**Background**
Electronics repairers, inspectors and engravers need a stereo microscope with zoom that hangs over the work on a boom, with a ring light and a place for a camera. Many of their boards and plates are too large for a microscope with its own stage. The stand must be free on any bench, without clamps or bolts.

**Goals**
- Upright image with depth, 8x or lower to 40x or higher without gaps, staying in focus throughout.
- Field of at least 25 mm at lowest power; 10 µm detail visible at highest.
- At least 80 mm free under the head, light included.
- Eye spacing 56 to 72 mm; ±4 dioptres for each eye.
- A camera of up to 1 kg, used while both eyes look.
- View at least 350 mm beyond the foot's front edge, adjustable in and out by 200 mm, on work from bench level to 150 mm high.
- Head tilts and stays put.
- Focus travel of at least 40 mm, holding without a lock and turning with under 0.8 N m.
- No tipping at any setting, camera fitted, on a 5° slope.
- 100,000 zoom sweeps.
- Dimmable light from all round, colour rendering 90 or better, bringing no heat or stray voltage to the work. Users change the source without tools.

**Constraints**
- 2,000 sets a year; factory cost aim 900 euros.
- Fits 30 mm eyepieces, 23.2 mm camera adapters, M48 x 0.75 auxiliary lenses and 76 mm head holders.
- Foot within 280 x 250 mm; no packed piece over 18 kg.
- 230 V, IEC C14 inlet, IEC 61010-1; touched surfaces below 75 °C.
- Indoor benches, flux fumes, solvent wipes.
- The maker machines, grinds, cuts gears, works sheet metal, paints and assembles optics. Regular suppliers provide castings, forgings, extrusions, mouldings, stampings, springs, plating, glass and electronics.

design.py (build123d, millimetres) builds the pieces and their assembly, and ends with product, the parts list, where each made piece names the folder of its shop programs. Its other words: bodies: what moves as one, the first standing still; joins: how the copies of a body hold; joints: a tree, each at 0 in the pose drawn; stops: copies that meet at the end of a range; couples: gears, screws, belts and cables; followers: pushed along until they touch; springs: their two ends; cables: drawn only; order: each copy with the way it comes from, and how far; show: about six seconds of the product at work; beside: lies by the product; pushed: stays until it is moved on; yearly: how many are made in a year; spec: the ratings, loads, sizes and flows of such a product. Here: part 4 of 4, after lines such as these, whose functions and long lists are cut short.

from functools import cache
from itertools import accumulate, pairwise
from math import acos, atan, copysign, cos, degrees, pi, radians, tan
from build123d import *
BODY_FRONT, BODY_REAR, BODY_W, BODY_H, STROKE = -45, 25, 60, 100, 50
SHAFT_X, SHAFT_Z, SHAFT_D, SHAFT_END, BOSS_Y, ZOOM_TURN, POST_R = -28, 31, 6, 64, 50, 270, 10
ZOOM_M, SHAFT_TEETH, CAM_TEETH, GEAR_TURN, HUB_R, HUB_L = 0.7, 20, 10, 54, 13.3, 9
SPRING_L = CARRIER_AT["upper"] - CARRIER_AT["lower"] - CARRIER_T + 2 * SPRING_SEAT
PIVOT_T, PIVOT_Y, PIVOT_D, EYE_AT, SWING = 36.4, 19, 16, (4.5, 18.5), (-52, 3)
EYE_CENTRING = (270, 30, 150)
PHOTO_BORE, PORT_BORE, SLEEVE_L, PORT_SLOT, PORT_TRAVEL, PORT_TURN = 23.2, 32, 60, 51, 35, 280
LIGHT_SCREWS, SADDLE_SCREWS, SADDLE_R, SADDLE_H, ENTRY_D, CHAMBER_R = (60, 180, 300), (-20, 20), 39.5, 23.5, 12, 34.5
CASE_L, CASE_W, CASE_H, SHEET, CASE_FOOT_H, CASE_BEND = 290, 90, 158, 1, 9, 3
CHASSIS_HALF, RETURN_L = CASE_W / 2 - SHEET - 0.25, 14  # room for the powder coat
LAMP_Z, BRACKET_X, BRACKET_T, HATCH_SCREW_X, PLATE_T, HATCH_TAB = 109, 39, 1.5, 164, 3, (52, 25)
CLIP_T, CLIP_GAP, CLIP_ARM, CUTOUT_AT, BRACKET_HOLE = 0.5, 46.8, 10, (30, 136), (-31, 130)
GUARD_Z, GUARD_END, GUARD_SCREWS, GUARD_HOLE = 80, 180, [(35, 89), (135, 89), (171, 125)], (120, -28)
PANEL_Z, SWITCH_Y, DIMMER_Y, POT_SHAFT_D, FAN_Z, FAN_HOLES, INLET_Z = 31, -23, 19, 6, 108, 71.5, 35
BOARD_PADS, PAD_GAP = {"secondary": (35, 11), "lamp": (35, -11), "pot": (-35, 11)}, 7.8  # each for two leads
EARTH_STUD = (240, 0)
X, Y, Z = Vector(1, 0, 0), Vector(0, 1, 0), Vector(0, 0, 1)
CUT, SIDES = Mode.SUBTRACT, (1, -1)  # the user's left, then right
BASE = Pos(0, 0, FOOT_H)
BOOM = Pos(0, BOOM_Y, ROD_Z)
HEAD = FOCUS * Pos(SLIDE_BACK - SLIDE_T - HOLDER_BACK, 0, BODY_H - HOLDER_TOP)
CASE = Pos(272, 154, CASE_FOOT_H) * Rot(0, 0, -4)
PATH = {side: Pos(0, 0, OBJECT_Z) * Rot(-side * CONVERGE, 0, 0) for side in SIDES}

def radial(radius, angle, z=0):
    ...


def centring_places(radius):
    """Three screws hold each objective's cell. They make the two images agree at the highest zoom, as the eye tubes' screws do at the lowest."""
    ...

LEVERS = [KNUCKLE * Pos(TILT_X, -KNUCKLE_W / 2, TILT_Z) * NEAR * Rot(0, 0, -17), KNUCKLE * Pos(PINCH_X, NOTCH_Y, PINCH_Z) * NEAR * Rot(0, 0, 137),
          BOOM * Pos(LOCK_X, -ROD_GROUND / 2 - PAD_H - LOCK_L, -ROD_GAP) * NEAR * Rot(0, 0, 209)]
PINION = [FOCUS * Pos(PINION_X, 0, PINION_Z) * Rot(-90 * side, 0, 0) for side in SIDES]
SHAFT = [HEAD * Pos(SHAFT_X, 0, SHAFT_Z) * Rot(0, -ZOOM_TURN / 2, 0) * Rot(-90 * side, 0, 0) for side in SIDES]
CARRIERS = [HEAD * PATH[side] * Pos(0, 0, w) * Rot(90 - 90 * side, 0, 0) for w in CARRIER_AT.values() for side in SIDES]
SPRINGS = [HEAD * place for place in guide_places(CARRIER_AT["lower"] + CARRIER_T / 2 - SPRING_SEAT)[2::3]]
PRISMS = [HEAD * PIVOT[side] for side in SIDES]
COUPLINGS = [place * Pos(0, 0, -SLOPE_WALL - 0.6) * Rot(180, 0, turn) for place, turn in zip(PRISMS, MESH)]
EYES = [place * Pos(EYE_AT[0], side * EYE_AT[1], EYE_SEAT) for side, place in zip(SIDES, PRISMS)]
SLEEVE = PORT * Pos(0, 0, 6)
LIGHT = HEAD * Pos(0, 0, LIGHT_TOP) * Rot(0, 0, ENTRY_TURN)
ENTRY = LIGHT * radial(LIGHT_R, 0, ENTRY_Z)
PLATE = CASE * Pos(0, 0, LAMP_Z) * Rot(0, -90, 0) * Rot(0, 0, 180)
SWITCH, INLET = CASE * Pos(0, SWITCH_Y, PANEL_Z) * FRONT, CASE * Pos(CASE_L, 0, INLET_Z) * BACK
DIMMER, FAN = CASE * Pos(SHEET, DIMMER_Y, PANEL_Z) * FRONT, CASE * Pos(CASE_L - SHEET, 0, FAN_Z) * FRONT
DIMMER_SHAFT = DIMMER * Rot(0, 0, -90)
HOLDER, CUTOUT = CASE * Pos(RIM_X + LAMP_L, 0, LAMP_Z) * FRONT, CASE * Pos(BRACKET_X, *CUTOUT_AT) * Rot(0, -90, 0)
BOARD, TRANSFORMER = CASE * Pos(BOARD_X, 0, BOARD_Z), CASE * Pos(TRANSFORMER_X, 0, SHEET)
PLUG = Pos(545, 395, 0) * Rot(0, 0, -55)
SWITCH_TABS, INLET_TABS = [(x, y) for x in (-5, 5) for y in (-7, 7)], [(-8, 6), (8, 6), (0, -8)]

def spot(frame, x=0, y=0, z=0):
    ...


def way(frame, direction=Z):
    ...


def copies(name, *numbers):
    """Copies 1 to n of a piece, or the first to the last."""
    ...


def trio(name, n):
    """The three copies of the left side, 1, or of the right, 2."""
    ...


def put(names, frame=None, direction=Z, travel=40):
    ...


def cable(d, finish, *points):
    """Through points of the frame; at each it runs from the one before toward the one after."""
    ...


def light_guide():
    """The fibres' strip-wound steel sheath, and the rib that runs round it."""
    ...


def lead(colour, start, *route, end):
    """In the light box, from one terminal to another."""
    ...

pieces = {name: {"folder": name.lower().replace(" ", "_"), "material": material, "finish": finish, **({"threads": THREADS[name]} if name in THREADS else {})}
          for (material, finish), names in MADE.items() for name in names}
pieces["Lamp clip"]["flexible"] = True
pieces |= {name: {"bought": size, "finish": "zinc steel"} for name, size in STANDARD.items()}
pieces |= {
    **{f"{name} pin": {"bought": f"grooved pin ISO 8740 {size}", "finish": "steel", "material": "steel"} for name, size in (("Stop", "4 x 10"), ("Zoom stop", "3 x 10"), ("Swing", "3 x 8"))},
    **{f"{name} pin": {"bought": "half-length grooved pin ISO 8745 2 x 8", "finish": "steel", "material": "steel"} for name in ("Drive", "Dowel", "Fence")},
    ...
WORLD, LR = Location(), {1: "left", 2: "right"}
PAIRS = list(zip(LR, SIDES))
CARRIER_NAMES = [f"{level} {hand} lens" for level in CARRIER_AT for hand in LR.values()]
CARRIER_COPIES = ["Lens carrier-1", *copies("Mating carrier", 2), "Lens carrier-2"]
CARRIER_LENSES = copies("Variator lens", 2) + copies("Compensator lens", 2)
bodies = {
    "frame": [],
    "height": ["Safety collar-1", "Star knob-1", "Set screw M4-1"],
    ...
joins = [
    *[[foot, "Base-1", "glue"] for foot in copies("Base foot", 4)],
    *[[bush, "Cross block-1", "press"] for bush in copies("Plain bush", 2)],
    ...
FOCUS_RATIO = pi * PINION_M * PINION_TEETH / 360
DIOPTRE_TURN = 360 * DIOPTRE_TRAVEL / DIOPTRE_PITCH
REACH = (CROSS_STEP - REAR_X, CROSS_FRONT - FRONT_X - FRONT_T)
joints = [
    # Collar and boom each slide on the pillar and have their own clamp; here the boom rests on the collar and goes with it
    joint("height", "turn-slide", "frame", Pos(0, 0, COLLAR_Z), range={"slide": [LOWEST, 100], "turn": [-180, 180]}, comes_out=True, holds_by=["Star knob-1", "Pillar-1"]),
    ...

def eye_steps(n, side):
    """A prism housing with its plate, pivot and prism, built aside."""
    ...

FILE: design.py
def eyepiece_steps(n):
    at = EYES[n - 1]
    return [put(f"Eye tube-{n}", at, travel=15), *[put(name, at * radial(0, angle), travel=6) for name, angle in zip(trio("Eye tube screw", n), EYE_CENTRING)],
            {"group": f"{LR[n]} cell", "steps": [put(f"Field lens cell-{n}"), put(f"Field lens-{n}", at), put(f"Dioptre O-ring-{n}", at, -Z, 5)]},
            {"group": f"{LR[n]} ring", "steps": [put(f"Dioptre ring-{n}"), put(f"Eye lens-{n}", at, -Z), put(f"@{LR[n]} cell", at, -Z, 10)]},
            {"group": f"{LR[n]} eyepiece", "steps": [put(f"Eyepiece barrel-{n}"), put(f"@{LR[n]} ring", at, travel=28), put(f"Dioptre stop screw-{n}", at, Y, 10)]},
            put(f"@{LR[n]} eyepiece", at, travel=25), put(f"Eyepiece screw-{n}", at, -X, 10)]

zoom_steps = [
    put("Objective shroud-1"),
    *[step for n, side in PAIRS for step in (put(f"Objective cell-{n}", HEAD * PATH[side], travel=50), put(f"Objective-{n}", HEAD * PATH[side], travel=50))],
    *[put(name, HEAD * place, travel=25) for name, place in zip(copies("Centring screw", 6), centring_places(0))],
    put("Dowel pin-1", HEAD, travel=10), put("Zoom housing-1", HEAD), put(copies("Frame screw", 3), HEAD, travel=60),
    *[{"group": name, "steps": [put(CARRIER_COPIES[n - 1]), put(lens, place), put(f"Drive pin-{n}", place, -Y, 10)]}
      for n, (name, lens, place) in enumerate(zip(CARRIER_NAMES, CARRIER_LENSES, CARRIERS), 1)],
    {"group": "zoom lenses", "steps": [put("Zoom cam-1"), *[put(f"@{name}", place, Y, 15) for name, place in zip(CARRIER_NAMES, CARRIERS)],
                                       *[put(name, place, side * Y, 15) for name, place, side in zip(copies("Carrier spring", 2), SPRINGS, SIDES)]]},
    put("@zoom lenses", HEAD, travel=100), put("Cam wave washer-1", HEAD),
    {"group": "bridge", "steps": [put("Bridge-1"), put(copies("Dowel pin", 2, 3), HEAD, -Z, 10)]}, put("@bridge", HEAD), put(copies("Frame screw", 4, 5), HEAD),
    *[step for n, side in PAIRS for step in (put(trio("Guide rod", n), HEAD * PATH[side], travel=95), *[put(f"Relay {name}-{n}", HEAD * PATH[side]) for name in ("cell", "lens")])],
    put("Cam gear-1", HEAD), put("Cam gear screw-1", HEAD, X, 6),
    {"put": ["Shaft gear-1"], "path": [[-1.8, 0, 0], [0, 0, 40]]}, put("Cross shaft-1", SHAFT[0], travel=130), put("Set screw M3-1", SHAFT[0] * radial(0, GEAR_TURN), travel=30),
    *[step for n, at in zip(LR, SHAFT) for step in (
        {"group": f"{LR[n]} knob", "steps": [put(f"Knob hub-{n}"), put(f"Zoom stop pin-{n}", at, -Z, 10), put(f"Zoom knob-{n}", at, travel=12)]},
        put(f"Zoom wave washer-{n}", at, travel=20), put(f"@{LR[n]} knob", at, travel=20), put(f"Zoom knob screw-{n}", at, X, 15))],
    put("Zoom lock screw-1", HEAD, -X, 20),
    *[step for (n, side), block in zip(PAIRS, ("Beam splitter-1", "Compensating block-1")) for step in (
        {"group": f"{LR[n]} bracket", "steps": [put(f"Prism bracket-{n}"), put(block, HEAD, -side * Y, 10), put(f"Deflecting prism-{n}", HEAD * PATH[side], travel=15)]}, put(f"@{LR[n]} bracket", HEAD * PATH[side]))],
    put(copies("Bracket screw", 4), HEAD),
]
cover_steps = [
    put("Top cover-1"), put(copies("Swing pin", 2), PRISMS[0], travel=10), put(copies("Dowel pin", 4, 5), HEAD, -Z, 10),
    *[step for n, side in PAIRS for step in (
        eye_steps(n, side), put(f"@{LR[n]} prism", PRISMS[n - 1], travel=20),
        *[{"put": [f"{name}-{n}"], "path": [way(PRISMS[0], -10 * Z), [0, 0, -45]]} for name in ("Clutch wave washer", "Coupling gear")],
        put(f"Set screw M3-{n + 1}", COUPLINGS[n - 1], -X, 8))],
]
head_steps = [
    *zoom_steps, {"group": "cover", "steps": cover_steps}, put("@cover", HEAD), put(copies("Cover screw", 2), HEAD, -Z, 60), put(copies("Lip screw", 2), PRISMS[0], travel=20),
    put("Port base-1", HEAD, travel=10), put("Port sleeve-1", HEAD, travel=15), put("Set screw M4-4", SLEEVE * radial(0, 25), travel=10),
    put("Photo tube-1", HEAD, travel=20), put("Port screw-1", SLEEVE, X, 12), put("Port cap-1", HEAD, travel=10), *eyepiece_steps(1), *eyepiece_steps(2),
]
focus_steps = [
    {"group": "slide", "steps": [put("Dovetail slide-1"), put("Stop pin-1", HEAD, X, 10), put("Rack-1", HEAD, X), put(copies("Rack screw", 2), HEAD, X),
                                 put("Ring holder-1", HEAD, -X), put(copies("Slide screw", 4), HEAD, X)]},
    put("Focus body-1"), put("@slide", HEAD, -Z, 105), put("Stop washer-1", HEAD, -Z, 10), put("Stop screw-1", HEAD, -Z, 15), put("Gib-1", HEAD, travel=105), put(copies("Gib screw", 2), HEAD, -Y, 10),
    put("Pinion bush-1", PINION[0], travel=30), put("Pinion shaft-1", PINION[1], travel=100), put("Pinion bush-2", PINION[1], travel=60),
    *[put(f"{name}-{n}", PINION[n - 1]) for n in LR for name in ("Thrust washer", "Focus wave washer")],
    *[put(f"{name}-1", PINION[0]) for name in ("Focus knob", "Knob screw", "Knob cap")],
    {"group": "near knob", "steps": [put("Tension knob-1"), put("Tension nut-1", PINION[1], travel=20), put("Knob cap-2", PINION[1], travel=10)]}, put("@near knob", PINION[1]),
]
boom_steps = [
    put("Cross block-1"), put(["Ball bushing-1", "Plain bush-1"], BOOM, -X, 50), put(["Ball bushing-2", "Plain bush-2"], BOOM, X, 70), put(copies("Set screw M4", 2, 3), BOOM, -Y, 10),
    put(["Upper rod-1", "Lower rod-1"], BOOM, X, 215), put("Front block-1", BOOM, -X, 70), put("Rear block-1", BOOM, X, 30), put(copies("Rod screw", 4), BOOM, -Y, 15),
    put("Clamp pad-1", BOOM, -Y, 15), put("Lock screw-1", BOOM, -Y, 20), put("Lever handle-3", LEVERS[2], X, 15),
]
guard_steps = [
    put("Lamp guard-1"), put(copies("Clinch nut M3", 11, 12), CASE, X, 5), {"put": copies("Clinch nut M3", 13, 14), "path": [way(CASE, -5 * Y), [0, 0, 80]]},
    put("Clinch nut M3-15", CASE, -Y, 5), put([*copies("Clinch nut M3", 16, 19), "Clinch nut M4-5"], CASE, -Z, 5),
    put("Cable bush-1", CASE, travel=8), put("Lamp clip-1", CASE, travel=10), put(copies("Case screw", 18, 19), CASE, travel=10),
    {"group": "lamp bracket", "steps": [put("Lamp bracket-1"), put(copies("Clinch nut M3", 20, 21), CASE, X, 5), put([*copies("Lamp rest", 2), "Cable bush-2"], CASE, -X, 10),
                                        put("Thermal switch-1", CASE, -X), put(copies("Case screw", 20, 21), CASE, -X)]},
    put("@lamp bracket", CASE), put(copies("Case screw", 16, 17), CASE, travel=10),
]
case_steps = [
    put("Chassis-1"), put(copies("Clinch nut M3", 2), CASE, X, 5), put(copies("Clinch nut M3", 5, 6), CASE, Y, 5), put(copies("Clinch nut M3", 3, 4) + copies("Clinch nut M3", 7, 10), CASE, -Y, 5),
    put(copies("Clinch nut M4", 4), CASE, travel=5), put(copies("Stud", 5) + copies("Standoff", 4), CASE, -Z, 12), put(copies("Case screw", 8, 11), CASE, Y, 10),
    put(copies("Case foot", 4), CASE, -Z, 5), put(copies("Foot screw", 4), CASE, -Z, 15),
    put("Dimmer board-1", CASE, travel=160), put(copies("Case screw", 12, 15), CASE, travel=160), put(["Transformer-1", "Earth tag-1"], CASE, travel=160), put(copies("Nut", 5), CASE, travel=160),
    put("Fan-1", CASE, travel=90), put(copies("Fan screw", 4), CASE, X, 15), put("Mains inlet-1", INLET), put(["Mains switch-1", "Rocker-1"], SWITCH),
    put(["Potentiometer-1", "Potentiometer shaft-1"], DIMMER, -Z, 20), put("Potentiometer nut-1", DIMMER, travel=20), put("Dimmer knob-1", DIMMER, travel=20), put("Set screw M3-4", DIMMER_SHAFT, X, 6),
    {"group": "guard", "steps": guard_steps}, {"put": ["@guard"], "path": [way(CASE, (RETURN_L + 1) * X), way(CASE, -95 * Y)]},
    *[put(copies(name, 5, 7), CASE, Y, 10) for name in ("Earthing washer", "Case screw")],
    {"group": "guide socket", "steps": [put("Guide socket-1"), put("Heat filter-1", PLATE, -Z), put("Socket plate-1", PLATE, -Z), put(copies("Guide socket screw", 3), PLATE, -Z)]},
    put("@guide socket", PLATE), put(copies("Panel screw", 4), PLATE), put("Case cover-1", CASE, travel=160),
    *[put(copies(name, first, first + 1), CASE, side * Y, 10) for first, side in zip((1, 3), SIDES) for name in ("Earthing washer", "Case screw")],
    {"group": "lamp", "steps": [put("Lamp-1"), put("Lamp holder-1", CASE, X, 10)]}, put("@lamp", CASE, travel=80), put("Lamp hatch-1", CASE, -Y, 90), put("Hatch thumbscrew-1", CASE, travel=10),
    {"group": "ferrule", "steps": [put("Guide ferrule-1"), put("Fibre end-1", PLATE)]}, put("@ferrule", PLATE),
    *[put(f"Socket thumbscrew-{n}", PLATE * radial(0, angle), travel=17) for n, angle in enumerate((0, 120, 240), 1)],
]
order = [
    put("Base-1"), put(copies("Base foot", 4), BASE, -Z, 5), put("Pillar socket-1", BASE, travel=15), put(copies("Socket screw", 3), BASE, travel=70),
    put("Pillar-1", BASE, travel=80), put("Pillar bolt-1", BASE, -Z), put("Safety collar-1", BASE, travel=270), put("Star knob-1", WORLD, X, 15), put("Set screw M4-1", WORLD, -X, 10),
    {"group": "boom", "steps": boom_steps}, put("@boom", BASE, travel=230), put("Star knob-2", WORLD, Y, 15),
    put("Knuckle-1", BOOM, -X, 50), put("Retaining screw-1", BOOM, -Y, 20), put("Drop column-1", BOOM, -Z, 45), put(copies("Friction washer", 2), BOOM, -X),
    put(copies("Clamp screw", 2), BOOM, -Y), put("Lever handle-1", LEVERS[0], X, 13), put("Lever handle-2", LEVERS[1], X, 13),
    {"group": "focus block", "steps": focus_steps}, put("@focus block", BOOM, -Z, 105), put("Column washer-1", BOOM, -Z, 10), put("Column screw-1", BOOM, -Z, 15), put("Fluted knob-1", BOOM, X, 15),
    {"group": "head", "steps": head_steps}, put("@head", HEAD, travel=65), put("Head thumbscrew-1", HEAD, -Y, 10), put("Spare head screw-1", HEAD, -X, 10),
    {"group": "ring light", "steps": [put("Ring shell-1"), put("Entry sleeve-1", ENTRY), put("Fibre ring-1", LIGHT), put("Ring core-1", LIGHT),
                                      *[put(f"Saddle screw-{n}", LIGHT * radial(0, angle), travel=14) for n, angle in enumerate(SADDLE_SCREWS, 1)]]}, put("@ring light", LIGHT, -Z, 25),
    *[put(f"Ring thumbscrew-{n}", LIGHT * radial(0, angle), travel=12) for n, angle in enumerate(LIGHT_SCREWS, 1)],
    {"group": "light box", "steps": case_steps}, put("@light box", CASE, Y, 100), put("Cord connector-1", INLET, travel=20), put("Mains plug-1", WORLD),
]

# Wiring: inlet with fuse, switch, transformer and fan; from the 21 V winding through the board and the cut-out to the lamp
# All leads are drawn as 2 mm plastic; the mains leads are sleeved where they pass the transformer, and those at 21 V are 1.5 mm2 in silicone and glass braid
pad = {name: [spot(BOARD, x, y + side * PAD_GAP / 2, 1.6) for side in SIDES] for name, (x, y) in BOARD_PADS.items()}
switch_tab, inlet_tab = [spot(SWITCH, x, y, -25) for x, y in SWITCH_TABS], [spot(INLET, x, y, -29) for x, y in INLET_TABS]
holder_tab, cutout_tab = [spot(HOLDER, side * 2.7, 0, -11) for side in SIDES], [spot(CUTOUT, side * 5, 0, 17) for side in SIDES]
secondary, primary = [[spot(TRANSFORMER, x, side * 10, 67) for side in SIDES] for x in (-41, 41)]
through_guard = [[(GUARD_HOLE[0] + 1.2 * side, GUARD_HOLE[1], GUARD_Z + z) for z in (-7, 0, 7)] for side in SIDES]
to_cutout = [[*[(BRACKET_X + x, BRACKET_HOLE[0], BRACKET_HOLE[1] + 1.2 * side) for x in (12, 0, -7)], (18, -18, 140 + 3 * side), (13, 20, 138 + 5 * side)] for side in SIDES]
over_core = [[(x, y, 76) for x in (220, 203, 185, 167, 150)] + [(128, y - 2, 59), (95, y - 2, 45)] for y in (-33, -36, -27, -30)]
wiring = [
    lead("brown", inlet_tab[0], (248, -14, 46), (238, -30, 68), *over_core[0], (45, -19, 39), end=switch_tab[1]),
    lead("blue", inlet_tab[1], (243, -2, 42), (234, -33, 62), *over_core[1], (45, -29, 39), end=switch_tab[3]),
    lead("green", inlet_tab[2], (250, 0, 22), (248, 0, 8), end=spot(CASE, EARTH_STUD[0] + 4.4, 0, SHEET + 1)),
    lead("brown", switch_tab[0], (45, -19, 29), *over_core[2][::-1], (229, -10, 78), end=primary[0]),
    lead("blue", switch_tab[2], (45, -29, 29), *over_core[3][::-1], (230, -22, 75), end=primary[1]),
    *[lead("black", start, (238, 10 * side, 73), (252, 8 * side, 72), end=spot(FAN, -5 * side, -36, 25)) for start, side in zip(primary, SIDES)],
    *[lead("red", start, (134, y, 70), (120, y, 50), (115, y, 24), end=end) for start, y, end in zip(secondary, (15, 4), pad["secondary"])],
    # To the potentiometer's clockwise end and its wiper, so that turning clockwise brightens the lamp
    *[lead("yellow", spot(DIMMER, x, 17, -6), (18, DIMMER_Y - x, 52), (44, y, 25), end=end) for x, y, end in zip((-7, 0), (14.5, 7.5), pad["pot"])],
    lead("white", pad["lamp"][0], (116, -8, 24), (121, -18, 56), *through_guard[0], (112, -10, 104), (104, -3, LAMP_Z), end=holder_tab[0]),
    lead("white", pad["lamp"][1], (115, -15, 24), (117, -21, 56), *through_guard[1], (100, -33, 112), *to_cutout[1], end=cutout_tab[1]),
    lead("white", cutout_tab[0], *to_cutout[0][::-1], (95, -28, 128), (108, 0, 118), (103, 3, LAMP_Z), end=holder_tab[1]),
]

product = {
    "name": "Trinocular stereo zoom microscope on a boom stand, with fibre ring light",
    "yearly": 2000,
    "pieces": pieces,
    "bodies": bodies,
    "joins": joins,
    "joints": joints,
    "stops": [
        {"joint": "reach", "at": REACH[0], "between": ["Rear block-1", "Cross block-1"]},
        {"joint": "reach", "at": REACH[1], "between": ["Front block-1", "Cross block-1"]},
        *[{"joint": "focus", "at": end * STROKE / 2, "between": ["Stop pin-1", stop]} for end, stop in zip(SIDES, ("Focus body-1", "Stop washer-1"))],
        *[{"joint": "zoom", "at": end, "between": ["Zoom stop pin-1", "Zoom housing-1"]} for end in (0, ZOOM_TURN)],
        *[{"joint": "left eye", "at": end, "between": ["Prism plate-1", "Swing pin-1"]} for end in SWING],
        *[{"joint": f"{hand} dioptre", "at": end * DIOPTRE_TURN, "between": [f"Dioptre ring-{n}", f"{stop}-{n}"]} for n, hand in LR.items() for end, stop in zip(SIDES, ("Dioptre stop screw", "Eyepiece barrel"))],
        *[{"joint": "camera focus", "at": end, "between": ["Port screw-1", "Port sleeve-1"]} for end in (-PORT_TRAVEL, 0)],
    ],
    "couples": [
        {"follows": "focus", "drive": "focus knob", "ratio": FOCUS_RATIO, "between": ["Rack-1", "Pinion shaft-1"]},
        {"follows": "cam", "drive": "zoom", "ratio": SHAFT_TEETH / CAM_TEETH, "between": ["Cam gear-1", "Shaft gear-1"]},
        {"follows": "right eye", "drive": "left eye", "ratio": -1, "between": ["Coupling gear-2", "Coupling gear-1"]},
    ],
    "springs": [{"copy": f"Carrier spring-{n}", "from": [f"lower {hand} lens", spot(at)], "to": [f"upper {hand} lens", spot(at, z=SPRING_L)]} for (n, hand), at in zip(LR.items(), SPRINGS)],
    # The tracks push the pins both ways; the springs take up their play
    "followers": [{"joint": name, "between": [f"Drive pin-{n}", "Zoom cam-1"], "pushed": True} for n, name in enumerate(CARRIER_NAMES, 1)],
    "cables": [
        *light_guide(),
        cable(8, "#b4b4b4 plastic", spot(INLET, 37, 0, 15), spot(INLET, 55, -2, 15), spot(CASE, CASE_L + 8, 95, 14), spot(CASE, CASE_L - 5, 150, -4), spot(PLUG, 55, 0, 6), spot(PLUG, 17, 0, 9)),
        *wiring,
    ],
    "order": order,
    "show": [
        {"move": {"switch": -20, "dimmer": -100}, "seconds": 0.5},
        {"light": True, "move": {"reach": -90, "height.slide": -60, "swing": 15}, "seconds": 1.5},
        {"move": {"left eye": -35}, "seconds": 0.8},
        {"move": {"focus knob": -200}, "seconds": 1},
        {"move": {"zoom": ZOOM_TURN}, "seconds": 1.2},
        {"move": {"focus knob": 100}, "seconds": 1},
    ],
    "beside": ["Chassis-1"],  # the whole light box stands beside the stand, on its own feet
    "spec": {"volts": 230, "watts": 180, "mates": [["Objective shroud-1", "M48x0.75"]],
             "work": [{"drive": "focus knob", "by": "hand", "out": "focus", "travel": STROKE, "newtons": 25}]},
}
